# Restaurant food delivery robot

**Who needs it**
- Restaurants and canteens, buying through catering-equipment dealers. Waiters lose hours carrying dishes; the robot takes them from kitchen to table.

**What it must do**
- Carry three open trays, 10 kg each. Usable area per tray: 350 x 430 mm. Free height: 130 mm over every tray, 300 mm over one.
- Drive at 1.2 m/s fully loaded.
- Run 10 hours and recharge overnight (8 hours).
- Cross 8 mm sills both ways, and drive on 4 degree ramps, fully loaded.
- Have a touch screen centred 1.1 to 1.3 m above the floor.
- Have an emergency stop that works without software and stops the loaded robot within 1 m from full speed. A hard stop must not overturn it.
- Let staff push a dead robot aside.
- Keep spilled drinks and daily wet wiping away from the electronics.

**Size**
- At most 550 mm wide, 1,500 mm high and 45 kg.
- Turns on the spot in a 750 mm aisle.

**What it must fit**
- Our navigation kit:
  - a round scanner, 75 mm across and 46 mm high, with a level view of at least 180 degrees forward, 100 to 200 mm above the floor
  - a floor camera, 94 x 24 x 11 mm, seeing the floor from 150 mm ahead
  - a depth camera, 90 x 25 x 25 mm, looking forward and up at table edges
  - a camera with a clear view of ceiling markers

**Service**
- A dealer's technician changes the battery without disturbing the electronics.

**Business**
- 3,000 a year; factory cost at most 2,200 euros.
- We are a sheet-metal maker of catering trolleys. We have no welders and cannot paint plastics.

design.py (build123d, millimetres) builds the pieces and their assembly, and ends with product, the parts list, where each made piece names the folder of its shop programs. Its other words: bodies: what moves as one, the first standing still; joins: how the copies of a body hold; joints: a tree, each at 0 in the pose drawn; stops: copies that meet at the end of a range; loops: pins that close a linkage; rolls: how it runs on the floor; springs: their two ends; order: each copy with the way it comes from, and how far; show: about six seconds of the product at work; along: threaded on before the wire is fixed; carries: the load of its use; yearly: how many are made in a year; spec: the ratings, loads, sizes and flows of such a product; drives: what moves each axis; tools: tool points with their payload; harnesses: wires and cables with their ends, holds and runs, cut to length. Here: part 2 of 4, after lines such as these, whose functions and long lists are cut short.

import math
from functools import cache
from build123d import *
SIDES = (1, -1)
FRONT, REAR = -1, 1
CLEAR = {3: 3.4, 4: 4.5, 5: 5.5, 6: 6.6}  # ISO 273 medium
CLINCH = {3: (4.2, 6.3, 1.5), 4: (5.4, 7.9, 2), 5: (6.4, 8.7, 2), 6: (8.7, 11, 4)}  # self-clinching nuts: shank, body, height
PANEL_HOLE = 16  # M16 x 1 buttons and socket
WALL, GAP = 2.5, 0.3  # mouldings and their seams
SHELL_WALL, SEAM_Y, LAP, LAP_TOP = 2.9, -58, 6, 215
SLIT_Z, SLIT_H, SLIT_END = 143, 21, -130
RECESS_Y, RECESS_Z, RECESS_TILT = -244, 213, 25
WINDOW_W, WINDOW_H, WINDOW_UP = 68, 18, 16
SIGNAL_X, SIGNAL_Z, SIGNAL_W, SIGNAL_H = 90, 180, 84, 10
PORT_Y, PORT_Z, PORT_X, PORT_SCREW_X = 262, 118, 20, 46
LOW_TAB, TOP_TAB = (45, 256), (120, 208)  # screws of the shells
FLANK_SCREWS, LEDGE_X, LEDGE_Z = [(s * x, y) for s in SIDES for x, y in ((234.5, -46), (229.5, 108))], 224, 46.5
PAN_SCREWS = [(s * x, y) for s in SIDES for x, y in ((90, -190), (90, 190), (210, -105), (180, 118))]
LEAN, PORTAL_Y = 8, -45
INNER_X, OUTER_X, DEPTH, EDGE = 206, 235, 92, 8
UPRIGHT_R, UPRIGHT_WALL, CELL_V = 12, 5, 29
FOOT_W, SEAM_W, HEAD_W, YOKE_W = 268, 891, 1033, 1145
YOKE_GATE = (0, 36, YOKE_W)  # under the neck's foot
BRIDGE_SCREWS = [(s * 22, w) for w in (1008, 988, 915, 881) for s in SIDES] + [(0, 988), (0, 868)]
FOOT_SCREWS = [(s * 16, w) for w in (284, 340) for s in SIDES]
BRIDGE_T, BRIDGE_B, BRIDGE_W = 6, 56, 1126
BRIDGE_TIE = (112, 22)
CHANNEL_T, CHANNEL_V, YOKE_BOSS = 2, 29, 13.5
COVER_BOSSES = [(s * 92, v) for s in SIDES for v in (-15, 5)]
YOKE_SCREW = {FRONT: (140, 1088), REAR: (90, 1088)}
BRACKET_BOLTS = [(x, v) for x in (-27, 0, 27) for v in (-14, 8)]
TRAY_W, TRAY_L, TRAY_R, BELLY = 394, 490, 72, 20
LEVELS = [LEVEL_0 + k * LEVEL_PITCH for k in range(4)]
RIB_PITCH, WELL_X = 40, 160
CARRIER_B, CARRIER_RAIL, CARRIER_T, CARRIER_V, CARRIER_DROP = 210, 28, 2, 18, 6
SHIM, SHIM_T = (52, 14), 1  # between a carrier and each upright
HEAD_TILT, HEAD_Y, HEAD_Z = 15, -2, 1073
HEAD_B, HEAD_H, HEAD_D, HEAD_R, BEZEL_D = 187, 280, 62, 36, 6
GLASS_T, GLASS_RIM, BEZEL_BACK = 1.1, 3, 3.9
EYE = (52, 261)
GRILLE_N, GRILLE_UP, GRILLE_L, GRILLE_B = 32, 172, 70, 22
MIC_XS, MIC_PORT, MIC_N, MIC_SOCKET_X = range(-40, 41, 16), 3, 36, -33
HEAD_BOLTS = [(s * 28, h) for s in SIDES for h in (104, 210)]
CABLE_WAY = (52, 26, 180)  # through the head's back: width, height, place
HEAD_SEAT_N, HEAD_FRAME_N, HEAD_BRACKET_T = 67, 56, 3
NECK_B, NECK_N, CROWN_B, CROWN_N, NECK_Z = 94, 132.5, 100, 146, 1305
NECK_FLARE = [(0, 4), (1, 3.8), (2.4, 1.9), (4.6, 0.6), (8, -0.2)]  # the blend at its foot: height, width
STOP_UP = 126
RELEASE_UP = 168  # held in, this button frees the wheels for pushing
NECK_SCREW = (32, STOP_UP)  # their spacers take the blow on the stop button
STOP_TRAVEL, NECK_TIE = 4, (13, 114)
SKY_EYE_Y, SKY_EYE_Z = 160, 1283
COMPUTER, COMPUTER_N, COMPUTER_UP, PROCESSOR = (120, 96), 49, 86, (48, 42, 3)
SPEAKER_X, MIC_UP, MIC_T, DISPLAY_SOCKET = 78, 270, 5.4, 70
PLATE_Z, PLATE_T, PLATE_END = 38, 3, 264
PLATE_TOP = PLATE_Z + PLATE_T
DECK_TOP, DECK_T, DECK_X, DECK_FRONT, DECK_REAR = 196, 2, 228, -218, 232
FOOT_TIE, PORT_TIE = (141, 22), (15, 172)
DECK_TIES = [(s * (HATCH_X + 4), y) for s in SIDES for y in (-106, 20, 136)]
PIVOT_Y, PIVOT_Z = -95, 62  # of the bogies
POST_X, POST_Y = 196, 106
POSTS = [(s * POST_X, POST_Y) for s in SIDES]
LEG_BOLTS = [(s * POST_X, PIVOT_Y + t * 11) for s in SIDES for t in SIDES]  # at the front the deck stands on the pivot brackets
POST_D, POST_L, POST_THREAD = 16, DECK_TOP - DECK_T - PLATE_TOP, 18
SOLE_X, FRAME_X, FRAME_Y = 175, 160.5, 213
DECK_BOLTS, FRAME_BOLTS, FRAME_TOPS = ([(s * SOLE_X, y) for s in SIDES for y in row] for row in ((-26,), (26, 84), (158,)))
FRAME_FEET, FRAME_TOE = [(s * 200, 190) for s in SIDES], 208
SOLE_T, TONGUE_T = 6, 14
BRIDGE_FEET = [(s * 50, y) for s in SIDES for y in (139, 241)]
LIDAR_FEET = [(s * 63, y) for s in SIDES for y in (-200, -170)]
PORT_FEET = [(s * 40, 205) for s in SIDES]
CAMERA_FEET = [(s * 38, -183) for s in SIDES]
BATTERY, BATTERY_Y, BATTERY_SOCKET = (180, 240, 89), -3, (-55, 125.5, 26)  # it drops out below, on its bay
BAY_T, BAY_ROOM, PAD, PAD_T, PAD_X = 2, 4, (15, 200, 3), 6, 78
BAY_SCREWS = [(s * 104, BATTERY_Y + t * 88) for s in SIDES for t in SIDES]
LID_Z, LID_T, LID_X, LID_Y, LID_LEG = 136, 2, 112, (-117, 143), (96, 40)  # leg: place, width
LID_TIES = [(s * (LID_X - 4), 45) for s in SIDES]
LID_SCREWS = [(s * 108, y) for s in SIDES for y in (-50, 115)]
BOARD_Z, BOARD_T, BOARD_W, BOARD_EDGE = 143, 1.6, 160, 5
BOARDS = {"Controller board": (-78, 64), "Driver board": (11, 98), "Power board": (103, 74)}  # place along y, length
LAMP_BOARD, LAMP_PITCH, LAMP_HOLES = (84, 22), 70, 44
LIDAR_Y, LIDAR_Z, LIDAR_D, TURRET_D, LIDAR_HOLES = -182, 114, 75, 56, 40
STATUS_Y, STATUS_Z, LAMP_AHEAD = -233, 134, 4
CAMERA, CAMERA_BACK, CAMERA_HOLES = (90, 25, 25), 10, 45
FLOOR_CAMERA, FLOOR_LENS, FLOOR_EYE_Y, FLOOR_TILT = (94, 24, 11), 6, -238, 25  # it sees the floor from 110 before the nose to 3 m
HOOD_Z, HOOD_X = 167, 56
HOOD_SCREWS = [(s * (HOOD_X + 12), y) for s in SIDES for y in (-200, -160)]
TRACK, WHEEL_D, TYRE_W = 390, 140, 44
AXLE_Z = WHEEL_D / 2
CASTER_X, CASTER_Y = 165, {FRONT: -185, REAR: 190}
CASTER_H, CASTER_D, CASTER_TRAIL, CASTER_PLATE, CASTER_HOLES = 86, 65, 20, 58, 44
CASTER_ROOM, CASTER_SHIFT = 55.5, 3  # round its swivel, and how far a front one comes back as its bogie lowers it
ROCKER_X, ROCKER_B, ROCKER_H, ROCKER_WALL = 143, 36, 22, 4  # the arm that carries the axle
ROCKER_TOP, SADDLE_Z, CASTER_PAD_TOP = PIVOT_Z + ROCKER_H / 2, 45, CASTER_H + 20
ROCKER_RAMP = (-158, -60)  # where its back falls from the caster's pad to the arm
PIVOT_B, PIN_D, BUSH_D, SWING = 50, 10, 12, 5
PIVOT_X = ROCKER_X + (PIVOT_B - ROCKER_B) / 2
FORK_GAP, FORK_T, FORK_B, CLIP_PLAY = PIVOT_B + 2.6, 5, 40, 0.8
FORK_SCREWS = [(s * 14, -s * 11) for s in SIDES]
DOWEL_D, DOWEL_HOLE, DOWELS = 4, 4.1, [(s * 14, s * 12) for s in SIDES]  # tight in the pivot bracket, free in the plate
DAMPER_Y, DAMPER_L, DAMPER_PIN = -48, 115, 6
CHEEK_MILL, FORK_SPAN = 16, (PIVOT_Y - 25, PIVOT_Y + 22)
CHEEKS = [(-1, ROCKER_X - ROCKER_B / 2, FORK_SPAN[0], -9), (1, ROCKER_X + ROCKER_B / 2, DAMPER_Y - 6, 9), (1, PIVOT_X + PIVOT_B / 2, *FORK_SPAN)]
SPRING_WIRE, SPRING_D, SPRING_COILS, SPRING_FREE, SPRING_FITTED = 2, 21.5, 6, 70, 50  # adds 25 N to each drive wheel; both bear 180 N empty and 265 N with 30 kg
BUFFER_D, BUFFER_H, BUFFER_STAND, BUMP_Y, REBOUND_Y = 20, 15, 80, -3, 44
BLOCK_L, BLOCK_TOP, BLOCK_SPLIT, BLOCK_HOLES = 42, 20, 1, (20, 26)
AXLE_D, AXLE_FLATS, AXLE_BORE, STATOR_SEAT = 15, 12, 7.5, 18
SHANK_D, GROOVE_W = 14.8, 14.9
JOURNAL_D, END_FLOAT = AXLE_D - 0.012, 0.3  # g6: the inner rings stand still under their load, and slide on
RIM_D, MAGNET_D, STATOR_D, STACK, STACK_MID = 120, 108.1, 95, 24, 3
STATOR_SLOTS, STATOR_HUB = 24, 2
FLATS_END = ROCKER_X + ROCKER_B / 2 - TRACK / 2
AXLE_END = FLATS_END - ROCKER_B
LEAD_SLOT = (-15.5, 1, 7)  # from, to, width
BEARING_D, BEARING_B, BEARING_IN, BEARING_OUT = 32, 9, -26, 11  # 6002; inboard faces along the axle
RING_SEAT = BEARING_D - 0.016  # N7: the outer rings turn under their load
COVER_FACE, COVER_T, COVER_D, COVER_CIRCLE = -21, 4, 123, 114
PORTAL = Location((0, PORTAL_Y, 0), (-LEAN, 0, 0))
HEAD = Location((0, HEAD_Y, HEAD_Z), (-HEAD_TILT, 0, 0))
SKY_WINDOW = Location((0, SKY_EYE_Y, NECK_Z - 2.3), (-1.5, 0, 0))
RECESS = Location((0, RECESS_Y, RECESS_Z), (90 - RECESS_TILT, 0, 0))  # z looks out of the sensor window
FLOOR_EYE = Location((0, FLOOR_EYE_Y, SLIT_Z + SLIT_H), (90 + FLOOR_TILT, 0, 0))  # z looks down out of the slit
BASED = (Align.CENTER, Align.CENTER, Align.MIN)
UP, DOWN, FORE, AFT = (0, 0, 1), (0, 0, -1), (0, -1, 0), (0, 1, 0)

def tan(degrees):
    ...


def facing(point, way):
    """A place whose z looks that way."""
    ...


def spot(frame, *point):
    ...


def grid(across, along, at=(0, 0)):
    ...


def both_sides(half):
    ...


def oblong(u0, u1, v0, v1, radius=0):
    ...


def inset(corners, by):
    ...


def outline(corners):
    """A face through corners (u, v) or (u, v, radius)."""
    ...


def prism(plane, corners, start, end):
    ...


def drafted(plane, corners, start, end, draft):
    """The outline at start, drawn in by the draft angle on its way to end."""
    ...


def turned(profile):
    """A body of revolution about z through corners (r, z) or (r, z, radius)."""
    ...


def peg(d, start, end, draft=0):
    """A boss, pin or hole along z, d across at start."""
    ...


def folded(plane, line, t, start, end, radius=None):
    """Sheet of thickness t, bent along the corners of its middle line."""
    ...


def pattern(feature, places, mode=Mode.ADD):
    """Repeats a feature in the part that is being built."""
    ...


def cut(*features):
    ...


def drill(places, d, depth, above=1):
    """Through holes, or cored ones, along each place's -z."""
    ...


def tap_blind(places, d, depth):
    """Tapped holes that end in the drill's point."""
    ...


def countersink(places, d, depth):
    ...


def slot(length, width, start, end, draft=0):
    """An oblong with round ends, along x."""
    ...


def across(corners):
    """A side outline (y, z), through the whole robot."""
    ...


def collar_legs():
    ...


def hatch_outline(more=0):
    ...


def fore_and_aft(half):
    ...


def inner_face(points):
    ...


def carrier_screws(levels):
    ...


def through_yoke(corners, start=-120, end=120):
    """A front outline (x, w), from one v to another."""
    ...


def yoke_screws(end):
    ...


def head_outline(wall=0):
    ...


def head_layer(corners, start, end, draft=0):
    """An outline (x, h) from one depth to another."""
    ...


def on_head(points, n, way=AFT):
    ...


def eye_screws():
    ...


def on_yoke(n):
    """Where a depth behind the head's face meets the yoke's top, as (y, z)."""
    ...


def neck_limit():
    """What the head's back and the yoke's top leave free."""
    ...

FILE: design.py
def neck_block(profile, width, wall):
    """A side outline between two flanks that close in toward the back."""
    with BuildPart() as block:
        add(across(inset(profile, wall)))
        add(prism(Plane.XY, both_sides([(width / 2 - wall, 40), (width / 2 - wall - 200 * tan(1), 240)]), 1000, 1400), mode=Mode.INTERSECT)
        flanks = [f for f in block.faces() if abs(f.normal_at().X) > 0.9]
        fillet([e for f in flanks for e in f.edges() if e.center().Y > 70 and e.center().Z > 1100], 7 - wall)
    return block.part


@cache
def neck_body(wall=0):
    """A column, and on it the wider crown with its slanting crease and bevelled shoulders."""
    side = lambda n, h, radius=0: (*spot(HEAD, 0, n, h)[1:], radius)
    crown, half = side(CROWN_N, 277, 9), CROWN_B / 2
    with BuildPart() as body:
        add(neck_block([(60, 1080), side(NECK_N, 40), side(NECK_N, 240, 9), (60, 1270)], NECK_B, wall))
        add(neck_block([side(35, 100), side(CROWN_N, 215, 12), crown, (60, crown[1] + (crown[0] - 60) * tan(1.5))], CROWN_B, wall))
        add(drafted(Plane.XZ, inset(both_sides([(half + 10, 1000), (half + 10, NECK_Z - 20), (half - 20, NECK_Z + 10)]), wall), -40, -240, 1.5), mode=Mode.INTERSECT)
    return body.part


def neck_foot():
    """The blend from the column's flanks and back into the yoke's top."""
    (front, _), (rear, z) = on_yoke(HEAD_D - 10), on_yoke(NECK_N)
    v = spot(PORTAL.inverse(), 0, rear, z)[1]
    half = lambda y: NECK_B / 2 - (y - 40) * tan(1)
    with BuildPart() as foot:
        for rise, flare in NECK_FLARE:
            with BuildSketch(Plane(PORTAL * Pos(0, 0, YOKE_W + rise))):
                add(outline(inset(both_sides([(half(front), v + front - rear), (half(rear), v + rise * tan(HEAD_TILT - LEAN), 7)]), -flare)))
        loft(ruled=True)
    return foot.part


def neck_screws():
    return [(s * NECK_SCREW[0], NECK_SCREW[1]) for s in SIDES]


def sky_opening():
    """The seat of the ceiling camera's window."""
    return SKY_WINDOW * turned([(0, -1.5), (10, -1.5), (10, 0), (14.2, 0), (14.2, 4), (0, 4)])


def make_sky_window():
    with BuildPart() as window:
        Cylinder(14, 1, align=BASED)
    return window.part


def make_neck():
    with BuildPart() as neck:
        add([neck_body(), neck_foot()])
        cut(neck_body(WALL))
        add(neck_limit(), mode=Mode.INTERSECT)
        cut(sky_opening())
        cut(PORTAL * Pos(*YOKE_GATE) * prism(Plane.XY, both_sides([(5, -8), (4, 8)]), 0, 0.9))  # clears the scar of the yoke cover's gate
        for d, points in ((PANEL_HOLE + 0.4, [(0, STOP_UP), (0, RELEASE_UP)]), (5.2, neck_screws())):
            drill([facing(spot(HEAD, x, NECK_N - WALL / 2, h), AFT) for x, h in points], d, 5, 5)
    return neck.part


# ---------------------------------------------------------------- chassis and inner frame

def on_level(points, z, way=UP):
    return [facing((x, y, z), way) for x, y in points]


def under_forks(points):
    return [(s * PIVOT_X + x, PIVOT_Y + y) for s in SIDES for x, y in points]


def buffer_spots(y):
    return [(s * ROCKER_X, y) for s in SIDES]


def damper_bracket_screws():
    return [(s * ROCKER_X, DAMPER_Y + t * 14) for s in SIDES for t in SIDES]


def board_holes(name):
    return [(x, s * (BOARDS[name][1] / 2 - BOARD_EDGE)) for x in (BOARD_EDGE - BOARD_W / 2, 0, BOARD_W / 2 - BOARD_EDGE) for s in SIDES]


def board_screws():
    return [(x, y + BOARDS[name][0]) for name in BOARDS for x, y in board_holes(name)]


def signal_screws(y):
    return [facing((s * SIGNAL_X + t * LAMP_HOLES / 2, y, SIGNAL_Z), AFT) for s in SIDES for t in SIDES]


def tie_bridges(places):
    """Two slots for a cable tie round a bundle that runs along each place's x."""
    pattern(slot(10, 4, -3, 3), [place * Pos(0, 5 * s) for place in places for s in SIDES], Mode.SUBTRACT)


def make_bottom_plate():
    nose, wheel, arm = CASTER_X - CASTER_ROOM, TRACK / 2, ROCKER_X - 23
    waists = {FRONT: CASTER_Y[FRONT] + CASTER_ROOM + CASTER_SHIFT, REAR: CASTER_Y[REAR] - CASTER_ROOM}
    front, rear = ([(nose, end * PLATE_END, 12), (nose, y, CASTER_ROOM), (235, y, 16), (238.4, end * 76), (240.4, end * 20)] for end, y in waists.items())
    well = [(arm, 34, 6), (wheel - 27, 34, 4), *fore_and_aft([(wheel - 27, 72, 6), (wheel + 27, 72, 6)]), (wheel - 27, -46, 4), (arm, -46, 6)]
    with BuildPart() as plate:
        with BuildSketch(Plane.XY.offset(PLATE_Z)):
            add(outline(both_sides(rear + front[::-1])))
            for s in SIDES:
                add(outline([(s * x, y, r) for x, y, r in well]), mode=Mode.SUBTRACT)
            with Locations((0, BATTERY_Y)):
                RectangleRounded(BATTERY[0] + 2 * BAY_ROOM, BATTERY[1] + 2 * BAY_ROOM, 12, mode=Mode.SUBTRACT)
                with Locations(BATTERY_SOCKET[:2]):
                    RectangleRounded(28, 15, 3, mode=Mode.SUBTRACT)
        extrude(amount=PLATE_T)
        drill(on_level(POSTS, PLATE_TOP), CLEAR[6], 4)
        drill(on_level(buffer_spots(REBOUND_Y), PLATE_TOP), CLINCH[6][0], 4)
        drill(on_level(under_forks(FORK_SCREWS), PLATE_TOP), CLEAR[5], 4)
        drill(on_level(under_forks(DOWELS), PLATE_TOP), DOWEL_HOLE, 4)
        pattern(slot(8, CLEAR[4], -4, 1), [Location((x, y, PLATE_TOP), 90) for x, y in FLANK_SCREWS], Mode.SUBTRACT)
        drill(on_level(BAY_SCREWS + LID_SCREWS + PAN_SCREWS + BRIDGE_FEET + LIDAR_FEET + grid(2 * LOW_TAB[0], 2 * LOW_TAB[1]), PLATE_TOP), CLINCH[4][0], 4)
    return plate.part


def make_post():
    with BuildPart() as post:
        Cylinder(POST_D / 2, POST_L, align=BASED)
        chamfer(post.edges().filter_by(GeomType.CIRCLE), 0.5)
        tap_blind([facing((0, 0, POST_L), UP), facing((0, 0, 0), DOWN)], 6, POST_THREAD)
    return post.part


def make_deck():
    mid, side, tail = DECK_TOP - DECK_T / 2, DECK_X - DECK_T / 2, DECK_REAR - DECK_T / 2
    flat_x, flat_y = DECK_X - 2 * DECK_T - 2, DECK_REAR - 2 * DECK_T - 2
    with BuildPart() as deck:
        add(prism(Plane.XY, both_sides([(140, DECK_FRONT, 15), (flat_x, -130, 15), (flat_x, 135, 15), (150, flat_y, 8)]), DECK_TOP - DECK_T, DECK_TOP))
        add(folded(Plane.XZ, both_sides([(side, DECK_TOP - 12), (side, mid)]), DECK_T, -112, 112))
        add(folded(Plane.YZ, [(200, mid), (tail, mid), (tail, SIGNAL_Z - 11)], DECK_T, -135, 135))
        cut(prism(Plane.XY, hatch_outline(), DECK_TOP - 3, DECK_TOP + 1))
        pattern(slot(10, 4, -3, 1), [Location((x + math.copysign(6, x), y, DECK_TOP), 90) for x, y in DECK_TIES], Mode.SUBTRACT)
        tie_bridges([Pos(s * FOOT_TIE[0], FOOT_TIE[1], DECK_TOP) for s in SIDES])
        drill(on_level(POSTS + LEG_BOLTS + FRAME_BOLTS + buffer_spots(BUMP_Y), DECK_TOP), CLEAR[6], 3)
        drill(on_level(FRAME_TOPS, DECK_TOP), 6.2, 3)
        drill(on_level(HOOD_SCREWS, DECK_TOP), 5.2, 3)
        drill(on_level(DECK_BOLTS, DECK_TOP), CLINCH[6][0], 3)
        drill(on_level(damper_bracket_screws(), DECK_TOP), CLEAR[4], 3)
        drill(on_level(grid(2 * TOP_TAB[0], 2 * TOP_TAB[1]) + CAMERA_FEET, DECK_TOP), CLINCH[4][0], 3)
        drill(signal_screws(DECK_REAR), CLINCH[3][0], 3)
    return deck.part


def make_battery_bay():
    """A tray that hangs under the plate on four screws, and presses the battery against the lid."""
    floor, top = PLATE_Z - BAY_T / 2, PLATE_TOP + 30
    side, end = (size / 2 + BAY_ROOM - 0.8 - BAY_T / 2 for size in BATTERY[:2])
    with BuildPart() as bay:
        with BuildSketch(Plane((0, BATTERY_Y, PLATE_Z))):
            Rectangle(2 * side - 3 * BAY_T, 2 * end - 3 * BAY_T)
            with Locations(*((0, y - BATTERY_Y) for _, y in BAY_SCREWS[:2])):
                RectangleRounded(2 * BAY_SCREWS[0][0] + 16, 30, 5)
            with Locations((BATTERY_SOCKET[0], end)):
                RectangleRounded(30, 28, 4)
        extrude(amount=-BAY_T)
        add(folded(Plane.XZ, both_sides([(side, top), (side, floor)]), BAY_T, -BATTERY_Y - 68, -BATTERY_Y + 68))
        add(folded(Plane.YZ, [(BATTERY_Y + y, z) for y, z in both_sides([(end, top), (end, floor)])], BAY_T, -35, 35))
        drill(on_level(BAY_SCREWS, PLATE_Z), CLEAR[4], 3)
    return bay.part


def make_battery_lid():
    """It stands on the plate, and stays in with its boards when the battery is changed."""
    (leg, width), top, foot = LID_LEG, LID_Z + LID_T / 2, PLATE_TOP + LID_T / 2
    (toe, front), (_, rear) = LID_SCREWS[:2]
    with BuildPart() as lid:
        with BuildSketch(Plane.XY.offset(LID_Z)):
            add(outline(oblong(1.5 * LID_T - leg, leg - 1.5 * LID_T, *LID_Y, 6)))
            add(outline(oblong(-LID_X, LID_X, front + width / 2 + 6, rear - width / 2 - 6, 6)))
        extrude(amount=LID_T)
        pattern(folded(Plane.XZ, both_sides([(toe + 8, foot), (leg, foot), (leg, top)]), LID_T, -width / 2, width / 2), [(0, front), (0, rear)])
        pattern(slot(10, 4, -1, 3), [Location((x - math.copysign(6, x), y, LID_Z), 90) for x, y in LID_TIES], Mode.SUBTRACT)
        drill(on_level(LID_SCREWS, PLATE_TOP + LID_T), 5.2, 3)
        drill(on_level(board_screws(), LID_Z + LID_T), CLINCH[3][0], 3)
    return lid.part


def bare_board(size, holes):
    with BuildPart() as board:
        with BuildSketch():
            RectangleRounded(*size, 3)
            with Locations(*holes):
                Circle(1.6, mode=Mode.SUBTRACT)
        extrude(amount=BOARD_T)
    return board.part


def make_controller_board():
    return bare_board((BOARD_W, BOARDS["Controller board"][1]), board_holes("Controller board"))


def make_driver_board():
    return bare_board((BOARD_W, BOARDS["Driver board"][1]), board_holes("Driver board"))


def make_power_board():
    return bare_board((BOARD_W, BOARDS["Power board"][1]), board_holes("Power board"))


def make_status_board():
    return bare_board(LAMP_BOARD, [(s * LAMP_HOLES / 2, 0) for s in SIDES])


def make_signal_board():
    return make_status_board()


def make_battery_pad():
    with BuildPart() as pad:
        with BuildSketch():
            RectangleRounded(*PAD)
        extrude(amount=PAD_T)
    return pad.part


def make_caster_bridge():
    """Stands on the rear casters, and carries the rear frame and the port bracket."""
    top, foot = CASTER_H + PLATE_T / 2, PLATE_TOP + PLATE_T / 2
    with BuildPart() as bridge:
        add(folded(Plane.YZ, [(CASTER_Y[REAR] + y, z) for y, z in both_sides([(58, foot), (36, foot), (36, top)])], PLATE_T, -FRAME_TOE, FRAME_TOE))
        cut(*(prism(Plane.XZ, oblong(s * 68, s * 250, 0, CASTER_H - 14, 8), -300, 0) for s in SIDES))
        pattern(slab(2 * (FRAME_TOE - CASTER_X) - CASTER_PLATE - 4, 48, 0, 100, 3), grid(2 * FRAME_TOE, 76, (0, CASTER_Y[REAR])), Mode.SUBTRACT)  # its ends are tabs, clear of the shell
        tie_bridges([Location((*PORT_TIE, top), 90)])
        drill(on_level([p for s in SIDES for p in grid(CASTER_HOLES, CASTER_HOLES, (s * CASTER_X, CASTER_Y[REAR]))] + FRAME_FEET, top), CLINCH[5][0], 2, 2)
        drill(on_level(BRIDGE_FEET, foot), 5.2, 2, 2)
        drill(on_level(PORT_FEET, top), CLINCH[4][0], 2, 2)
    return bridge.part


def frame_flanges(s, top, heel):
    """A cheek's flange under the deck, from one y to another, and its foot on the caster bridge."""
    low, high, edge = CASTER_H + PLATE_T, DECK_TOP - DECK_T, SOLE_X + 11
    return [folded(Plane.XZ, [(s * FRAME_X, high - 20), (s * FRAME_X, high - PLATE_T / 2), (s * edge, high - PLATE_T / 2)], PLATE_T, -top[1], -top[0]),
            folded(Plane.XZ, [(s * FRAME_X, low + 20), (s * FRAME_X, low + PLATE_T / 2), (s * FRAME_TOE, low + PLATE_T / 2)], PLATE_T, -heel - 14, -heel + 14)]


def make_rear_frame():
    """Carries the uprights' feet on the rear casters, and keeps the deck from racking sideways."""
    low, high, nose, heel = CASTER_H + PLATE_T, DECK_TOP - DECK_T, FRAME_BOLTS[0][1] - 16, FRAME_FEET[0][1]
    with BuildPart() as frame:
        add(folded(Plane.XY, both_sides([(FRAME_X, nose), (FRAME_X, FRAME_Y)]), PLATE_T, low + 10, high - 8))
        cut(across([(0, 0), (heel - 14, 0), (heel - 14, low + 10), (90, high - 58, 30), (0, high - 34)]))
        cut(prism(Plane.XZ, both_sides([(142, low), (112, high - 38, 15)]), -300, 0))
        for s in SIDES:
            add(frame_flanges(s, (nose, FRAME_TOPS[0][1] + 12), heel))  # a driver passes the top flange's end
        drill(on_level(FRAME_BOLTS, high), CLINCH[6][0], 4)
        drill(on_level(FRAME_TOPS, high), CLINCH[5][0], 4)
        drill(on_level(FRAME_FEET, low + PLATE_T), 6.2, 4)
    return frame.part


def on_port(x, depth=0):
    return facing((x, PORT_Y - SHELL_WALL - depth, PORT_Z), AFT)


def make_port_bracket():
    foot, face = CASTER_H + PLATE_T + DECK_T / 2, PORT_Y - SHELL_WALL - DECK_T / 2
    with BuildPart() as bracket:
        add(folded(Plane.YZ, [(PORT_FEET[0][1] - 10, foot), (face, foot), (face, PORT_Z + 17)], DECK_T, -54, 54))
        drill(on_level(PORT_FEET, foot), CLEAR[4], 2, 2)
        drill([on_port(s * PORT_X) for s in SIDES], PANEL_HOLE + 0.2, 3)
        drill([on_port(s * PORT_SCREW_X) for s in SIDES], CLINCH[4][0], 3)
    return bracket.part


def make_lidar_bracket():
    top, foot, toe = LIDAR_Z - PLATE_T / 2, PLATE_TOP + PLATE_T / 2, LIDAR_FEET[0][0]
    with BuildPart() as bracket:
        add(folded(Plane.XZ, both_sides([(toe + 8, foot), (toe - 16, foot), (toe - 16, top)]), PLATE_T, -LIDAR_Y - 34, -LIDAR_Y + 34))
        add(prism(Plane.XY, oblong(-31, 31, STATUS_Y - 8, LIDAR_Y, 5), LIDAR_Z - PLATE_T, LIDAR_Z))
        cut(prism(Plane.XY, oblong(-14, 14, STATUS_Y - 20, STATUS_Y + 12, 5), LIDAR_Z - 4, LIDAR_Z + 1))  # for the status board's plug
        drill(on_level(grid(LIDAR_HOLES, LIDAR_HOLES, (0, LIDAR_Y)), LIDAR_Z), CLEAR[3], 4)
        drill(on_level(collar_legs(), LIDAR_Z), 3.8, 4)
        drill(on_level([(s * LAMP_HOLES / 2, STATUS_Y) for s in SIDES], LIDAR_Z), 3, 4)
        drill(on_level(LIDAR_FEET, foot), 5.2, 2, 2)
    return bracket.part


def behind_floor_camera(x, depth=0):
    return FLOOR_EYE * facing((x, FLOOR_CAMERA[1] - 2 * FLOOR_LENS, -FLOOR_CAMERA[2] - depth), DOWN)


def floor_camera_screws():
    return [behind_floor_camera(s * CAMERA_HOLES / 2, DECK_T) for s in SIDES]


def make_camera_hood():
    """Hangs under the deck, roofs the middle of the slit, and holds the floor camera over the scan plane."""
    floor, top, (toe, front), (_, rear) = HOOD_Z + DECK_T / 2, DECK_TOP - 1.5 * DECK_T, *HOOD_SCREWS[:2]
    _, y, z = spot(FLOOR_EYE, 0, FLOOR_CAMERA[1] - FLOOR_LENS + 1, -FLOOR_CAMERA[2] - DECK_T / 2)
    knee = y + (z - floor) * tan(FLOOR_TILT)
    with BuildPart() as hood:
        add(prism(Plane.XY, oblong(1.5 * DECK_T - HOOD_X, HOOD_X - 1.5 * DECK_T, knee + 3, SLIT_END + 4, 3), HOOD_Z, HOOD_Z + DECK_T))
        add(folded(Plane.XZ, both_sides([(toe + 8, top), (HOOD_X, top), (HOOD_X, floor)]), DECK_T, -rear - 9, -front + 9))
        add(folded(Plane.YZ, [(knee + 10, floor), (knee, floor), (y, z)], DECK_T, -FLOOR_CAMERA[0] / 2, FLOOR_CAMERA[0] / 2))
        pattern(slab(16, 20, -3, 3, 3), [behind_floor_camera(0, 1) * Pos(0, -5)], Mode.SUBTRACT)  # for the camera's plug
        drill(floor_camera_screws(), CLEAR[3], 3)
        drill(on_level(HOOD_SCREWS, top), CLINCH[4][0], 2, 2)
    return hood.part


def camera_screws():
    return [RECESS * facing((s * CAMERA_HOLES / 2, WINDOW_UP, -CAMERA_BACK - CAMERA[2] - DECK_T), DOWN) for s in SIDES]


def make_camera_bracket():
    foot = DECK_TOP + DECK_T / 2
    _, y, z = spot(RECESS, 0, WINDOW_UP + 10, -CAMERA_BACK - CAMERA[2] - DECK_T / 2)
    with BuildPart() as bracket:
        add(folded(Plane.YZ, [(CAMERA_FEET[0][1] + 8, foot), (y - (z - foot) * tan(RECESS_TILT), foot), (y, z)], DECK_T, -46, 46))
        cut(prism(Plane.XY, oblong(-30, 30, CAMERA_FEET[0][1] - 12, 0, 4), DECK_TOP - 1, DECK_TOP + 3))  # way for the driver
        drill(on_level(CAMERA_FEET, foot), CLEAR[4], 2, 2)
        drill(camera_screws(), CLEAR[3], 3)
    return bracket.part


def clevis(width, t, length, height, pin, radius=0):
    """A bent fork whose pin lies along x at the origin, its back a height below."""
    with BuildPart() as fork:
        add(folded(Plane.XZ, both_sides([(width / 2 - t / 2, 20), (width / 2 - t / 2, t / 2 - height)]), t, -length / 2, length / 2))
        add(across(oblong(-length / 2, length / 2, -100, 1.3 * pin + 1, radius)), mode=Mode.INTERSECT)
        drill([facing((width, 0, 0), (1, 0, 0))], pin, 2 * width)
    return fork.part


def fork_line():
    """The middle line of the pivot bracket about its pin: inner ear, sole, outer leg, and the flange under the deck."""
    ear, sole, top = (FORK_GAP + FORK_T) / 2, PLATE_TOP + FORK_T / 2 - PIVOT_Z, DECK_TOP - DECK_T - FORK_T / 2 - PIVOT_Z
    return [(-ear, 14), (-ear, sole), (ear, sole), (ear, top), (POST_X + 12 - PIVOT_X, top)]


def leg_taps():
    return on_level([(POST_X - PIVOT_X, y - PIVOT_Y) for _, y in LEG_BOLTS[:2]], DECK_TOP - DECK_T - PIVOT_Z)


def make_pivot_bracket():
    """Its leg takes the upright's load straight down to the pin, on the line between the caster and the tyre."""
    with BuildPart() as bracket:
        add(folded(Plane.XZ, fork_line(), FORK_T, -FORK_B / 2, FORK_B / 2))
        drill([facing((FORK_GAP, 0, 0), (1, 0, 0))], PIN_D, 2 * FORK_GAP)
        drill(on_level(FORK_SCREWS, PLATE_TOP - PIVOT_Z, DOWN), 5, FORK_T + 1)
        drill(on_level(DOWELS, PLATE_TOP - PIVOT_Z, DOWN), DOWEL_D, FORK_T + 1)
        drill(leg_taps(), 6, FORK_T + 1)
    return bracket.part


def make_damper_bracket():
    height = DECK_TOP - DECK_T - PIVOT_Z - DAMPER_L
    with BuildPart() as bracket:
        add(clevis(ROCKER_B, PLATE_T, 44, height, DAMPER_PIN + 0.1, 10))
        drill(on_level([(0, y - DAMPER_Y) for _, y in damper_bracket_screws()[:2]], -height, DOWN), CLINCH[4][0], PLATE_T + 1)
    return bracket.part


def tongue_face(points):
    return [PORTAL * place * Pos(0, 0, -UPRIGHT_WALL) for place in inner_face(points)]


def foot_casting():
    """Parted at the tongue's face: the ribbed tongue and the wings lie outboard, the sole and its gussets inboard."""
    face, low, sole = INNER_X + UPRIGHT_WALL, DECK_TOP - 1.8, DECK_TOP + SOLE_T
    leaning = lambda v, w, radius=0: (*spot(PORTAL, 0, v, w)[1:], radius)
    tongue, tip, end = CELL_V - 0.5, FOOT_SCREWS[-1][1] + 14, POST_Y + 12
    with BuildPart() as foot:
        add(drafted(Plane.YZ, [(-end, low), (end, low), (end, sole + 6, 4), leaning(tongue, 236, 8), leaning(tongue, tip, 8), leaning(-tongue, tip, 8), leaning(-tongue, 228, 8), (-end, sole + 6, 4)],
                    face, face + TONGUE_T, 1.5))
        cut(drafted(Plane.YZ, [(6 - end, sole - 1, 1.5), (end - 6, sole - 1, 1.5), (end - 6, sole + 3, 1.5), leaning(tongue - 4.5, 232, 10), leaning(tongue - 4.5, tip - 4.5, 4), leaning(4.5 - tongue, tip - 4.5, 4),
                               leaning(4.5 - tongue, 224, 10), (6 - end, sole + 3, 1.5)], face + 4, face + TONGUE_T + 1, -2.5))
        pattern(peg(12, -2, -TONGUE_T, 2.5), tongue_face(FOOT_SCREWS))
        add(drafted(Plane.YZ, oblong(-end, end, low, sole + 0.8), face, SOLE_X - 13, 1.5) & prism(Plane.XY, fore_and_aft([(face + 5, end), (POST_X - 10, end - 2, 8), (SOLE_X - 13, end - 16, 8)]), 0, 300))
        for y in (-56, -10, 56):
            add(drafted(Plane.YZ, oblong(y - 2.6, y + 2.6, sole - 2, 230), face, face - 40, 1.5) & prism(Plane.XZ, [(face, sole - 2), (face, 220), (face - 40, sole - 2)], -300, 300))
        pattern(peg(4.2, 0, -TONGUE_T - 1, 2), tongue_face(FOOT_SCREWS), Mode.SUBTRACT)
    return foot.part


def sole_screws(s=1):
    return on_level([p for p in POSTS + LEG_BOLTS + DECK_BOLTS + FRAME_BOLTS if p[0] * s > 0], DECK_TOP + SOLE_T)


def make_foot_right():
    with BuildPart() as foot:
        add(foot_casting())
        split(bisect_by=Plane.XY.offset(DECK_TOP))
        countersink(sole_screws(), 6, SOLE_T + 1)
        drill(tongue_face(FOOT_SCREWS), 6, TONGUE_T + 1)
        drill(tongue_face(carrier_screws(LEVELS[:1])), 7, 5)  # room for the tips of the lowest carrier's screws
    return foot.part


def make_foot_left():
    with BuildPart() as foot:
        add(make_foot_right())
        mirror(about=Plane.YZ, mode=Mode.REPLACE)
    return foot.part


def make_yoke_bridge():
    leg, top = INNER_X + UPRIGHT_WALL + BRIDGE_T / 2, BRIDGE_W - BRIDGE_T / 2
    with BuildPart() as bridge:
        add(folded(Plane.XZ, both_sides([(leg, BRIDGE_SCREWS[-1][1] - 10), (leg, 1070), (130, top)]), BRIDGE_T, -BRIDGE_B / 2, BRIDGE_B / 2, 1.5 * BRIDGE_T))
        cut(*(across(oblong(s * 11, s * 50, 800, carrier_screws(LEVELS)[-1][1] + 8, 3)) for s in SIDES))  # clear of the top carrier's screws
        drill([Rot(0, 0, a) * p for a in (0, 180) for p in inner_face(BRIDGE_SCREWS)], 4, 15)
        drill(on_level(COVER_BOSSES, BRIDGE_W), CLEAR[4], 7)
        drill(on_level(BRACKET_BOLTS, BRIDGE_W), CLEAR[5], 7)
        drill(on_level([(s * BRIDGE_TIE[0], BRIDGE_TIE[1] - 7) for s in SIDES], BRIDGE_W), 6.5, 7)
    return bridge.part


def make_yoke_channel():
    web, top = CHANNEL_V - CHANNEL_T / 2, BRIDGE_W - BRIDGE_T - CHANNEL_T / 2
    x, w = YOKE_SCREW[FRONT]
    with BuildPart() as channel:
        add(folded(Plane.YZ, both_sides([(web, w - 10), (web, top)]), CHANNEL_T, -100, 100))
        add(through_yoke(oblong(-x - 9, x + 9, w - 10, w + 16, 6), -CHANNEL_V, CHANNEL_T - CHANNEL_V))
        drill(on_level(COVER_BOSSES, top), CLEAR[4], 2, 2)
        drill(on_level(BRACKET_BOLTS, top), CLEAR[5], 2, 2)
        drill(yoke_screws(FRONT), 5.2, 3)
        drill(yoke_screws(REAR), CLINCH[4][0], 3)
    return channel.part


def sky_camera_screws():
    return [(s * 11, SKY_EYE_Y + s * 11) for s in SIDES]

def make_head_bracket():
    t, (way_w, way_h, way_up) = HEAD_BRACKET_T, CABLE_WAY
    n, foot, shelf = HEAD_SEAT_N + t / 2, BRIDGE_W + t / 2, SKY_EYE_Z - t / 2
    low, high = (spot(PORTAL.inverse() * HEAD, 0, n, h)[2] for h in (0, 100))
    _, y, z = spot(HEAD, 0, n, 100 * (foot - low) / (high - low))
    with BuildPart() as bracket:
        add(folded(Plane.YZ, [spot(PORTAL, 0, 17, foot)[1:], (y, z), (y + (shelf - z) * tan(HEAD_TILT), shelf), (SKY_EYE_Y + 18, shelf)], t, -40, 40, 4))
        cut(*(prism(Plane.YZ, [spot(HEAD, 0, *p)[1:] for p in ((0, 220), (200, 220), (200, 400), (0, 400))], s * 19, s * 50) for s in SIDES))
        drill([PORTAL * p for p in on_level(BRACKET_BOLTS, foot)], CLINCH[5][0], 2, 2)
        drill([HEAD * p for p in on_head(HEAD_BOLTS, n)], CLEAR[4], 2, 2)
        drill([HEAD * p for p in on_head(neck_screws(), n)], CLINCH[4][0], 2, 2)
        pattern(slot(way_w, way_h, -2, 2), [HEAD * p for p in on_head([(0, way_up)], n)], Mode.SUBTRACT)
        tie_bridges([HEAD * p * Rot(0, 0, 90) for p in on_head([(s * NECK_TIE[0], NECK_TIE[1]) for s in SIDES], n)])
        drill(on_level(sky_camera_screws(), shelf), 3, 2, 2)
    return bracket.part


def computer_screws():
    return grid(COMPUTER[0] - 8, COMPUTER[1] - 8, (0, COMPUTER_UP))


def speaker_screws():
    return [(s * SPEAKER_X, GRILLE_UP + t * 40) for s in SIDES for t in SIDES]


def mic_screws():
    return [facing((s * 48, MIC_N, MIC_UP - 2), DOWN) for s in SIDES]


def make_head_frame():
    way_w, way_h, way_up = CABLE_WAY
    wing, low, high = SPEAKER_X + 8, GRILLE_UP - 47, GRILLE_UP + 47
    with BuildPart() as frame:
        add(head_layer(both_sides([(66, 28, 6), (66, low, 3), (wing, low, 4), (wing, high, 4), (55, high, 3), (55, 240)]), HEAD_FRAME_N - 2, HEAD_FRAME_N))
        add(folded(Plane.YZ, [(HEAD_FRAME_N - 1, 230), (HEAD_FRAME_N - 1, MIC_UP - 1), (MIC_N - 8, MIC_UP - 1)], 2, -55, 55))
        drill(on_head(HEAD_BOLTS, HEAD_FRAME_N), CLINCH[4][0], 3)
        drill(on_head(computer_screws() + speaker_screws(), HEAD_FRAME_N), CLINCH[3][0], 3)
        drill(mic_screws(), CLEAR[3], 3)
        cut(prism(Plane.XY, oblong(MIC_SOCKET_X - 7, MIC_SOCKET_X + 7, 0, MIC_N + 5, 2), MIC_UP - 3, MIC_UP + 1))
        pattern(slot(way_w + 8, way_h + 4, -3, 1), on_head([(0, way_up)], HEAD_FRAME_N), Mode.SUBTRACT)
    return frame.part


def carrier_bolts(level):
    return [PORTAL * Rot(0, 0, a) * p * Pos(0, 0, SHIM_T + CARRIER_T) for a in (0, 180) for p in inner_face(carrier_screws([level]))]


def tray_screws():
    return grid(2 * WELL_X, CARRIER_B - CARRIER_RAIL)


def make_tray_carrier():
    """A frame under the tray's middle. Its cheeks have a pair of holes for each level of the leaning uprights."""
    web, half = -BELLY - CARRIER_T / 2, CARRIER_B / 2
    cheek, side = half - 2 * CARRIER_T, INNER_X - SHIM_T - CARRIER_T / 2
    with BuildPart() as carrier:
        add(folded(Plane.XZ, both_sides([(side, 10), (side, web)]), CARRIER_T, -cheek, cheek))
        add(across([(-cheek, -60), (cheek, -60), (cheek, 5, 6), (-35, 5, 20), (-cheek, -8, 5)]), mode=Mode.INTERSECT)
        add(folded(Plane.YZ, both_sides([(half, web - 13), (half, web)]), CARRIER_T, 14 - INNER_X, INNER_X - 14))
        fillet(carrier.edges().filter_by(Axis.Y).group_by(Axis.Z)[0], 6)
        cut(slab(2 * (INNER_X - 20), CARRIER_B - 2 * CARRIER_RAIL, web - 2, web + 2, 20))
        drill(on_level(tray_screws(), web), CLINCH[4][0], 2, 2)
        drill([Pos(0, 0, -z) * p for z in LEVELS for p in carrier_bolts(z)], CLEAR[5], 3)
    return carrier.part


def shim_outline():
    x, y, r = SHIM[0] / 2, SHIM[1] / 2, 3
    return both_sides([(CARRIER_V - r, -y, 1), (CARRIER_V - r, r, 2.5), (CARRIER_V + r, r, 2.5), (CARRIER_V + r, -y, 1), (x, -y, 2), (x, y, 2)])


def make_carrier_shim():
    """Dropped over a carrier's screws before they are tightened. It is blanked in 0.5 to 1.5, and picked to fill the gap."""
    with BuildPart() as shim:
        with BuildSketch():
            add(outline(shim_outline()))
        extrude(amount=SHIM_T)
    return shim.part


# ---------------------------------------------------------------- rockers and hub motors

def rocker_taps():
    return on_level(grid(*BLOCK_HOLES, (ROCKER_X, 0)), ROCKER_TOP)


def caster_taps():
    return on_level(grid(CASTER_HOLES, CASTER_HOLES, (CASTER_X, CASTER_Y[FRONT])), CASTER_PAD_TOP)


def under_rocker_back(wall=0):
    """All that lies under the rocker's back, along which its die parts."""
    return across(inset([(-300, 0), (-300, CASTER_PAD_TOP), (ROCKER_RAMP[0], CASTER_PAD_TOP, 8), (ROCKER_RAMP[1], ROCKER_TOP, 8), (150, ROCKER_TOP), (150, 0)], wall))


def cast_pocket(plan, roof=ROCKER_WALL):
    """Open toward the rocker's underside; its roof follows the back."""
    (front, rear), first = ROCKER_RAMP, min(p[1] for p in plan)
    top = ROCKER_TOP + (CASTER_PAD_TOP - ROCKER_TOP) * min(max((rear - first) / (rear - front), 0), 1)
    with BuildPart() as pocket:
        add(drafted(Plane.XY, [(*p[:2], 2) for p in plan], top - roof + 1, SADDLE_Z - 1, -2))
        add(under_rocker_back(roof), mode=Mode.INTERSECT)
        fillet(max(pocket.faces(), key=lambda f: f.normal_at().Z).edges(), 1.2)
    return pocket.part


def cast_groove():
    half, floor = GROOVE_W / 2 - 0.6, AXLE_Z - AXLE_FLATS / 2 + 0.6
    return across(both_sides([(half, ROCKER_TOP + 1), (half - 0.5, floor, 1.2)]))


@cache
def rocker_casting():
    """The right bogie's beam: the caster's pad, the pivot, a window for the damper's eye, the axle's saddle on four ribs, and a tail over the rebound buffer.
    It shares what the pivot bears between the caster and the drive wheel, so the tyre's grip grows with the payload."""
    stock, wall, lug, saddle = 2, 5, 7.2, BLOCK_L / 2 - 1
    inner, outer, hub = ROCKER_X - ROCKER_B / 2, ROCKER_X + ROCKER_B / 2, PIVOT_X + PIVOT_B / 2
    pad, y, room = CASTER_PLATE / 2 + 0.5, CASTER_Y[FRONT], ROCKER_B / 2 - wall
    nose, heel, neck, tail, low = y - pad, y + pad, PIVOT_Y - 14, REBOUND_Y + 14, ROCKER_TOP - ROCKER_H
    under_axle = ROCKER_TOP - AXLE_Z + AXLE_FLATS / 2 + ROCKER_WALL
    in_arm = lambda x, half, *span: oblong(ROCKER_X + x - half, ROCKER_X + x + half, *span, 2)
    with BuildPart() as rocker:
        add(drafted(Plane.XY, [(inner - stock, tail, 5), (inner - stock, neck - 12, 30), (CASTER_X - pad, heel, 30), (CASTER_X - pad, nose, 7), (CASTER_X + pad, nose, 7), (CASTER_X + pad, heel, 20),
                               (hub + stock, neck - 18, 20), (hub + stock, PIVOT_Y + 14, 12), (outer + stock, DAMPER_Y - 14, 12), (outer + stock, tail, 5)], CASTER_PAD_TOP + 1, SADDLE_Z - 1, 1.5))
        add(under_rocker_back(), mode=Mode.INTERSECT)
        cut(across([(nose - 5, 0), (nose - 5, CASTER_H), (heel + 6, CASTER_H, 12), (neck, low, 12), (PIVOT_Y + 22, low), (-saddle, SADDLE_Z), (saddle, SADDLE_Z, 4),
                    (saddle + 14, PIVOT_Z - 4, 8), (tail + 5, PIVOT_Z), (tail + 5, 0)]))
        cut(*(cast_pocket([(CASTER_X + s * u, y + v) for u, v in fore_and_aft([(2.2, 25), (11, 25), (25, 11)])]) for s in SIDES))
        for s, edge in zip(SIDES, (hub - wall, inner + wall)):
            cut(cast_pocket([(CASTER_X + s * 2.6, heel), (CASTER_X + s * (pad - 7) - 1, heel), (edge, neck - 15), (edge, neck - 2), (PIVOT_X + s * 2.8, neck - 2)]))
        cut(cast_pocket(oblong(inner + lug, hub - lug, neck + 4, PIVOT_Y + 10)))
        cut(cast_pocket([(inner + wall, PIVOT_Y + 15), (hub - lug - 1, PIVOT_Y + 15), (outer - wall - 1, DAMPER_Y - 16), (inner + wall, DAMPER_Y - 16)]))
        cut(drafted(Plane.XY, in_arm(0, room, DAMPER_Y - 11, DAMPER_Y + 11), ROCKER_TOP + 2, SADDLE_Z - 1, -2))
        cut(*(cast_pocket(in_arm(0, room, *span)) for span in ((DAMPER_Y + 16, -saddle), (saddle, tail + 10))))
        cut(cast_pocket(in_arm(0, 2.2, 6 - saddle, saddle - 6), under_axle), *(cast_pocket(in_arm(s * BLOCK_HOLES[0] / 2, 2.2, -6.5, 6.5), under_axle) for s in SIDES))
        cut(*(cast_pocket(in_arm(0, 2.6, s * (GROOVE_W / 2 + 2.8), s * (saddle - 4.5))) for s in SIDES))
        cut(cast_groove())
        pattern(peg(4.7, SADDLE_Z - ROCKER_TOP - 1, 1, 1), rocker_taps(), Mode.SUBTRACT)
        pattern(peg(3.9, CASTER_H - CASTER_PAD_TOP - 1, 1, 1), caster_taps(), Mode.SUBTRACT)
    return rocker.part


def rocker_bores():
    """Place on the outer cheek, size and length: for the bushes, and for the damper's pin."""
    return [(facing((x + width / 2, y, PIVOT_Z), (1, 0, 0)), d, width) for x, y, d, width in ((PIVOT_X, PIVOT_Y, BUSH_D, PIVOT_B), (ROCKER_X, DAMPER_Y, DAMPER_PIN + 0.1, ROCKER_B))]


def make_rocker_right():
    with BuildPart() as rocker:
        add(rocker_casting())
        for s, x, start, end in CHEEKS:
            cut(Location((x + s * CHEEK_MILL / 2, (start + end) / 2), 90) * slot(end - start + CHEEK_MILL, CHEEK_MILL, 0, 200))
        for place, d, length in rocker_bores():
            drill([place], d, length + 1)
        pattern(peg(BUSH_D + 1, 0, -1, 45), [facing((PIVOT_X + s * PIVOT_B / 2, PIVOT_Y, PIVOT_Z), (s, 0, 0)) for s in SIDES], Mode.SUBTRACT)
        cut(across(oblong(-GROOVE_W / 2, GROOVE_W / 2, AXLE_Z - AXLE_FLATS / 2, ROCKER_TOP + 1)))  # holds the axle square to the cheeks
        drill(rocker_taps(), 6, ROCKER_TOP - SADDLE_Z + 1)
        drill(caster_taps(), 5, CASTER_PAD_TOP - CASTER_H + 1)
    return rocker.part


def make_rocker_left():
    with BuildPart() as rocker:
        add(make_rocker_right())
        mirror(about=Plane.YZ, mode=Mode.REPLACE)
    return rocker.part


def block_section():
    """The cap of the axle's clamp; its groove bears on the upper flat."""
    face = ROCKER_TOP + BLOCK_SPLIT - AXLE_Z
    return both_sides([(AXLE_D / 2, AXLE_FLATS / 2, 0.5), (AXLE_D / 2, face, 0.5), (BLOCK_L / 2, face, 1), (BLOCK_L / 2, BLOCK_TOP, 1)])


def make_axle_block():
    with BuildPart() as block:
        with BuildSketch(Plane.YZ):
            add(outline(block_section()))
        extrude(amount=ROCKER_B / 2, both=True)
        drill(on_level(grid(*BLOCK_HOLES), BLOCK_TOP), CLEAR[6], 20)
    return block.part


def pivot_pin_profile():
    r, groove = PIN_D / 2 - 0.015, (FORK_GAP + CLIP_PLAY) / 2 + FORK_T
    half = [(r, groove), (4, groove), (4, groove + 1.05), (r, groove + 1.05), (r, groove + 3), (r - 0.5, groove + 3.5), (0, groove + 3.5)]  # DIN 6799 8
    return fore_and_aft(half[::-1])


def make_pivot_pin():
    with BuildPart() as pin:
        with BuildSketch(Plane.XZ):
            add(outline(pivot_pin_profile()))
        revolve(axis=Axis.Z)
    return pin.part


def axle_profile():
    """From the clamped end outward: shank, inner bearing seat, collar, stator seat, outer bearing seat."""
    r, shank, seat = JOURNAL_D / 2, SHANK_D / 2, STATOR_SEAT / 2 + 0.02
    shoulder, end = BEARING_IN + BEARING_B + END_FLOAT, BEARING_OUT + BEARING_B
    return [(shank - 0.5, AXLE_END), (shank, AXLE_END + 0.5), (shank, BEARING_IN - 1), (r, BEARING_IN - 0.5), (r, shoulder), (10, shoulder), (10, STATOR_HUB), (seat, STATOR_HUB),
            (seat, BEARING_OUT - 0.5), (seat - 0.3, BEARING_OUT), (r, BEARING_OUT), (r, end - 0.5), (r - 0.5, end)]


def make_axle():
    with BuildPart() as axle:
        add(turned([(0, AXLE_END), *axle_profile(), (0, BEARING_OUT + BEARING_B)]))
        tap_blind([facing((0, 0, AXLE_END), DOWN)], AXLE_BORE, LEAD_SLOT[1] - 2 - AXLE_END)
        cut(*(prism(Plane.YZ, oblong(-10, 10, AXLE_END - 1, FLATS_END), s * AXLE_FLATS / 2, s * 10) for s in SIDES))
        cut(Plane((0, 0, sum(LEAD_SLOT[:2]) / 2), x_dir=UP, z_dir=(1, 0, 0)) * slot(LEAD_SLOT[1] - LEAD_SLOT[0], LEAD_SLOT[2], 0, 11))
    return axle.part


def motor_shell_casting():
    rim, bore, mouth, seat = RIM_D / 2, MAGNET_D / 2, COVER_FACE + COVER_T - 0.6, BEARING_OUT + BEARING_B
    return turned([(bore - 0.4, mouth), (rim + 0.9, mouth), (rim + 0.3, 23.5, 2), (26, 23.5, 3), (21, 25.5, 3), (0, 25.5), (0, seat + 2), (12.5, seat + 2, 1), (13, seat - 0.5), (BEARING_D / 2 - 0.9, seat - 0.5),
                   (BEARING_D / 2 - 0.4, BEARING_OUT), (19.5, BEARING_OUT, 1), (20, seat, 1.5), (bore - 1.5, seat, 1.5)])


def motor_shell_bore():
    """Turned from the mouth inward: the magnet ring's seat, and the bearing's."""
    bore, mouth, ring, seat = MAGNET_D / 2, COVER_FACE + COVER_T, RING_SEAT / 2, BEARING_OUT + BEARING_B
    return ([(bore + 0.3, mouth), (bore, mouth + 0.3), (bore, STACK_MID + STACK / 2), (bore - 3, STACK_MID + STACK / 2)],
            [(ring + 0.5, BEARING_OUT), (ring, BEARING_OUT + 0.5), (ring, seat), (12, seat)])


def cover_screws(z):
    return [Rot(0, 0, 60 * k) * facing((COVER_CIRCLE / 2, 0, z), DOWN) for k in range(6)]


def make_motor_shell():
    mouth = COVER_FACE + COVER_T
    with BuildPart() as shell:
        add(motor_shell_casting())
        add(peg(RIM_D, mouth, 30), mode=Mode.INTERSECT)
        cut(*(turned([(0, path[0][1]), *path, (0, path[-1][1])] if path[0][0] < 30 else [*path, (path[-1][0], mouth)]) for path in motor_shell_bore()))
        tap_blind(cover_screws(mouth), 3, 9)
    return shell.part


def motor_cover_casting():
    rim, spigot, inside, ring = COVER_D / 2, MAGNET_D / 2, COVER_FACE + COVER_T, BEARING_D / 2
    return turned([(8, -29), (19, -29, 1.5), (25, COVER_FACE, 3), (rim - 0.2, COVER_FACE), (rim, inside + 0.5), (spigot + 0.6, inside + 0.5), (spigot + 0.4, inside + 2.5), (spigot - 2.8, inside + 2.5), (spigot - 3, inside, 1),
                   (ring - 0.4, inside), (ring - 0.9, BEARING_IN + 0.5), (13, BEARING_IN + 0.5), (12.5, BEARING_IN - 1, 0.6), (8.2, BEARING_IN - 1)])


def motor_cover_cuts():
    """Turned from the inside: the spigot with its flange, and the bearing's seat."""
    spigot, inside, ring = MAGNET_D / 2 - 0.02, COVER_FACE + COVER_T, RING_SEAT / 2
    return ([(spigot - 0.5, inside + 2.5), (spigot, inside + 2), (spigot, inside), (COVER_D / 2 + 1, inside)],
            [(ring + 0.5, inside), (ring, inside - 0.5), (ring, BEARING_IN), (12, BEARING_IN)])


def make_motor_cover():
    spigot, seat = motor_cover_cuts()
    with BuildPart() as cover:
        add(motor_cover_casting())
        cut(turned([*spigot, (spigot[-1][0], spigot[0][1])]), turned([*seat, (seat[-1][0], seat[0][1])]))
        drill(cover_screws(COVER_FACE), CLEAR[3], COVER_T + 1)
    return cover.part


def make_tyre():
    half, tread, bore, rebate, step = TYRE_W / 2, WHEEL_D / 2, RIM_D / 2 - 0.4, COVER_D / 2 + GAP, COVER_FACE + COVER_T  # stretched over the rim
    with BuildPart() as tyre:
        with BuildSketch(Plane.XZ) as section:
            with BuildLine():
                ThreePointArc((tread - 2, -half), (tread, 0), (tread - 2, half))
                Polyline((tread - 2, half), (bore, half), (bore, step), (rebate, step), (rebate, -half), (tread - 2, -half))
            make_face()
            fillet(section.vertices().group_by(Axis.X)[-1], 4)
        revolve(axis=Axis.Z)
    return tyre.part


def make_spring():
    with BuildPart() as spring:
        with BuildSketch():
            Circle(SPRING_D / 2)
            Circle(SPRING_D / 2 - SPRING_WIRE, mode=Mode.SUBTRACT)
        extrude(amount=SPRING_FITTED)
    return spring.part


# ---------------------------------------------------------------- bought units

def ring(bore, outside, start, end, radius=0):
    return turned(oblong(bore / 2, outside / 2, start, end, radius))


def slab(across_x, along_y, start, end, radius=0):
    return prism(Plane.XY, oblong(-across_x / 2, across_x / 2, -along_y / 2, along_y / 2, radius), start, end)


def hexagon(flats, start, end):
    with BuildPart() as bar:
        with BuildSketch(Plane.XY.offset(start)):
            RegularPolygon(flats / 2, 6, major_radius=False)
        extrude(amount=end - start)
    return bar.part


def make_stator():
    with BuildPart() as stator:
        with BuildSketch(Plane.XY.offset(STACK_MID)):
            Circle(STATOR_D / 2)
            Circle(27, mode=Mode.SUBTRACT)
            with PolarLocations(0, STATOR_SLOTS, 180 / STATOR_SLOTS):
                add(outline(fore_and_aft([(31, 2), (44, 3.7), (45, 1), (49, 1)])), mode=Mode.SUBTRACT)
        extrude(amount=STACK / 2, both=True)
        add(turned([(STATOR_SEAT / 2, STATOR_HUB), (13, STATOR_HUB), (13, 5), (28, 5), (28, 8), (13, 8), (13, BEARING_OUT - 1), (STATOR_SEAT / 2, BEARING_OUT - 1)]))
    return stator.part


def make_winding():
    coil = prism(Plane.YZ, oblong(-4, 4, -15.5, 15.5, 3.5), 32, 43) - prism(Plane.YZ, oblong(-2.15, 2.15, -STACK / 2, STACK / 2), 31, 44)
    with BuildPart() as winding:
        pattern(coil, [Location((0, 0, STACK_MID), k * 360 / STATOR_SLOTS) for k in range(STATOR_SLOTS)])
        add(ring(61, 67, STACK_MID - 14.5, STACK_MID - 12.5))
    return winding.part


def make_sensor_board():
    top = STACK_MID - 15.5
    with BuildPart() as board:
        with BuildSketch(Plane.XY.offset(top)):
            SlotArc(CenterArc((0, 0), 39.5, -40, 95, mode=Mode.PRIVATE), 15)
        extrude(amount=-1.2)
        pattern(slab(3, 1.5, top, STACK_MID - 8), [Rot(0, 0, 7.5 + a) * Pos(45.5, 0) for a in (-30, 0, 30)])  # Hall sensors in the slots
        add(Pos(37, 0) * slab(5, 5, top - 2.2, top))  # encoder head
    return board.part


def make_caster_plate():
    with BuildPart() as plate:
        add(slab(CASTER_PLATE, CASTER_PLATE, -2.5, 0, 6))
        add(turned([(0, -1), (20, -1), (20, -7), (5, -7), (5, -14.2), (8, -14.2), (8, -16), (0, -16)]))
        drill(on_level(grid(CASTER_HOLES, CASTER_HOLES), 0), CLEAR[5], 3)
    return plate.part


def make_caster_fork():
    hub = CASTER_D / 2 - CASTER_H
    cheek = [(-14, -12), (14, -12), (CASTER_TRAIL + 12, hub - 8, 7), (CASTER_TRAIL - 6, hub - 8, 7)]
    with BuildPart() as fork:
        add(ring(10.2, 43, -14.1, -7.1))
        add([prism(Plane.YZ, cheek, s * 13, s * 15.5) for s in SIDES])
        add(facing((0, CASTER_TRAIL, hub), (1, 0, 0)) * turned(fore_and_aft([(0, 17), (6, 17), (6, 15), (4, 15)])))
    return fork.part


def make_caster_wheel():
    return turned(fore_and_aft([(4.05, 12.8), (9, 12.8), (11, 6), (23, 6), (25, 12), (CASTER_D / 2, 12, 6)]))


def damper_eye(width):
    return Rot(0, 90, 0) * ring(DAMPER_PIN + 0.1, 13, -width / 2, width / 2)


def make_damper_tube():
    seat = (DAMPER_L + SPRING_FITTED) / 2
    with BuildPart() as tube:
        add(turned([(3.05, 48), (7.5, 48), (7.5, seat - 3), (8.5, seat - 3), (8.5, seat), (12, seat), (12, seat + 3), (7.5, seat + 3), (7.5, DAMPER_L - 14), (5, DAMPER_L - 4), (0, DAMPER_L - 4), (0, 96), (3.05, 96)]))
        add(Pos(0, 0, DAMPER_L) * damper_eye(ROCKER_B - 2 * PLATE_T - 0.6))
    return tube.part


def make_damper_rod():
    seat = (DAMPER_L - SPRING_FITTED) / 2
    with BuildPart() as rod:
        add(turned([(0, 4), (5, 4), (5, seat - 3), (12, seat - 3), (12, seat), (8.5, seat), (8.5, seat + 3), (3, seat + 3), (3, 80), (0, 80)]))
        add(damper_eye(25.6))
    return rod.part


def make_buffer():
    return turned([(0, -10), (3, -10), (3, 0), (BUFFER_D / 2, 0), (BUFFER_D / 2, BUFFER_H), (0, BUFFER_H)])


def make_bush():
    return turned([(PIN_D / 2 + 0.015, 1), (9, 1), (9, 0), (BUSH_D / 2, 0), (BUSH_D / 2, -5.5), (BUSH_D / 2 - 0.3, -6), (PIN_D / 2 + 0.015, -6)])


def make_clevis_pin():
    r, groove = DAMPER_PIN / 2, -ROCKER_B - CLIP_PLAY
    return turned([(0, 2), (4.5, 2), (4.5, 0), (r, 0), (r, groove), (2.5, groove), (2.5, groove - 0.75), (r, groove - 0.75), (r, groove - 2.7), (r - 0.5, groove - 3.2), (0, groove - 3.2)])


def make_battery():
    with BuildPart() as pack:
        Box(*BATTERY, align=BASED)
        fillet(pack.edges(), 4)
        pattern(prism(Plane.XY, oblong(-11, 11, -9, 5.5, 2), -20, 0), [BATTERY_SOCKET])
    return pack.part


def make_lidar_base():
    with BuildPart() as base:
        add(turned([(0, 0), (LIDAR_D / 2, 0), (LIDAR_D / 2, 25, 3), (0, 25)]))
        add(facing((0, LIDAR_D / 2, 8), AFT) * slab(12, 8, -3, 1))
        tap_blind(on_level(grid(LIDAR_HOLES, LIDAR_HOLES), 0, DOWN), 3, 7)
    return base.part


def make_lidar_turret():
    return turned([(0, 25), (TURRET_D / 2, 25), (TURRET_D / 2 - 1, 46, 2), (0, 46)])


def make_depth_camera():
    with BuildPart() as camera:
        add(slab(*CAMERA[:2], -CAMERA[2], 0, 8))
        drill([(x, 0, 0) for x in (-24, -8, 8, 24)], 8, 1)
        tap_blind(on_level([(s * CAMERA_HOLES / 2, 0) for s in SIDES], -CAMERA[2], DOWN), 3, 6)
    return camera.part


def make_floor_camera():
    width, height, depth = FLOOR_CAMERA
    with BuildPart() as camera:
        add(prism(Plane.XY, oblong(-width / 2, width / 2, -FLOOR_LENS, height - FLOOR_LENS, 3), -depth, 0))
        drill([(x, 0, 0) for x in (-14, 0, 14)], 7, 1)
        tap_blind(on_level([(s * CAMERA_HOLES / 2, height - 2 * FLOOR_LENS) for s in SIDES], -depth, DOWN), 3, 6)
    return camera.part


def make_sky_camera():
    with BuildPart() as camera:
        add(slab(30, 30, 0, 4, 2))
        add(peg(14, 4, 16))
        add(Pos(-12, 0) * slab(6, 9, 4, 9))
        drill([(x, y - SKY_EYE_Y, 4) for x, y in sky_camera_screws()], CLEAR[3], 5)
    return camera.part


def make_front_camera():
    back = BEZEL_BACK + 6
    with BuildPart() as camera:
        add(head_layer(oblong(EYE[0] - 14, EYE[0] + 14, EYE[1] - 10, EYE[1] + 6, 2), back, back + 1.2))
        pattern(peg(6.4, 1.6, back), on_head([EYE], 0))
        pattern(slab(9, 6, 1, 5.5), on_head([(EYE[0], EYE[1] - 7)], back))
        drill(on_head(eye_screws(), back + 1.2), 2.5, 2)
    return camera.part


def make_cover_glass():
    return head_layer(head_outline(GLASS_RIM + 0.2), 0, GLASS_T)
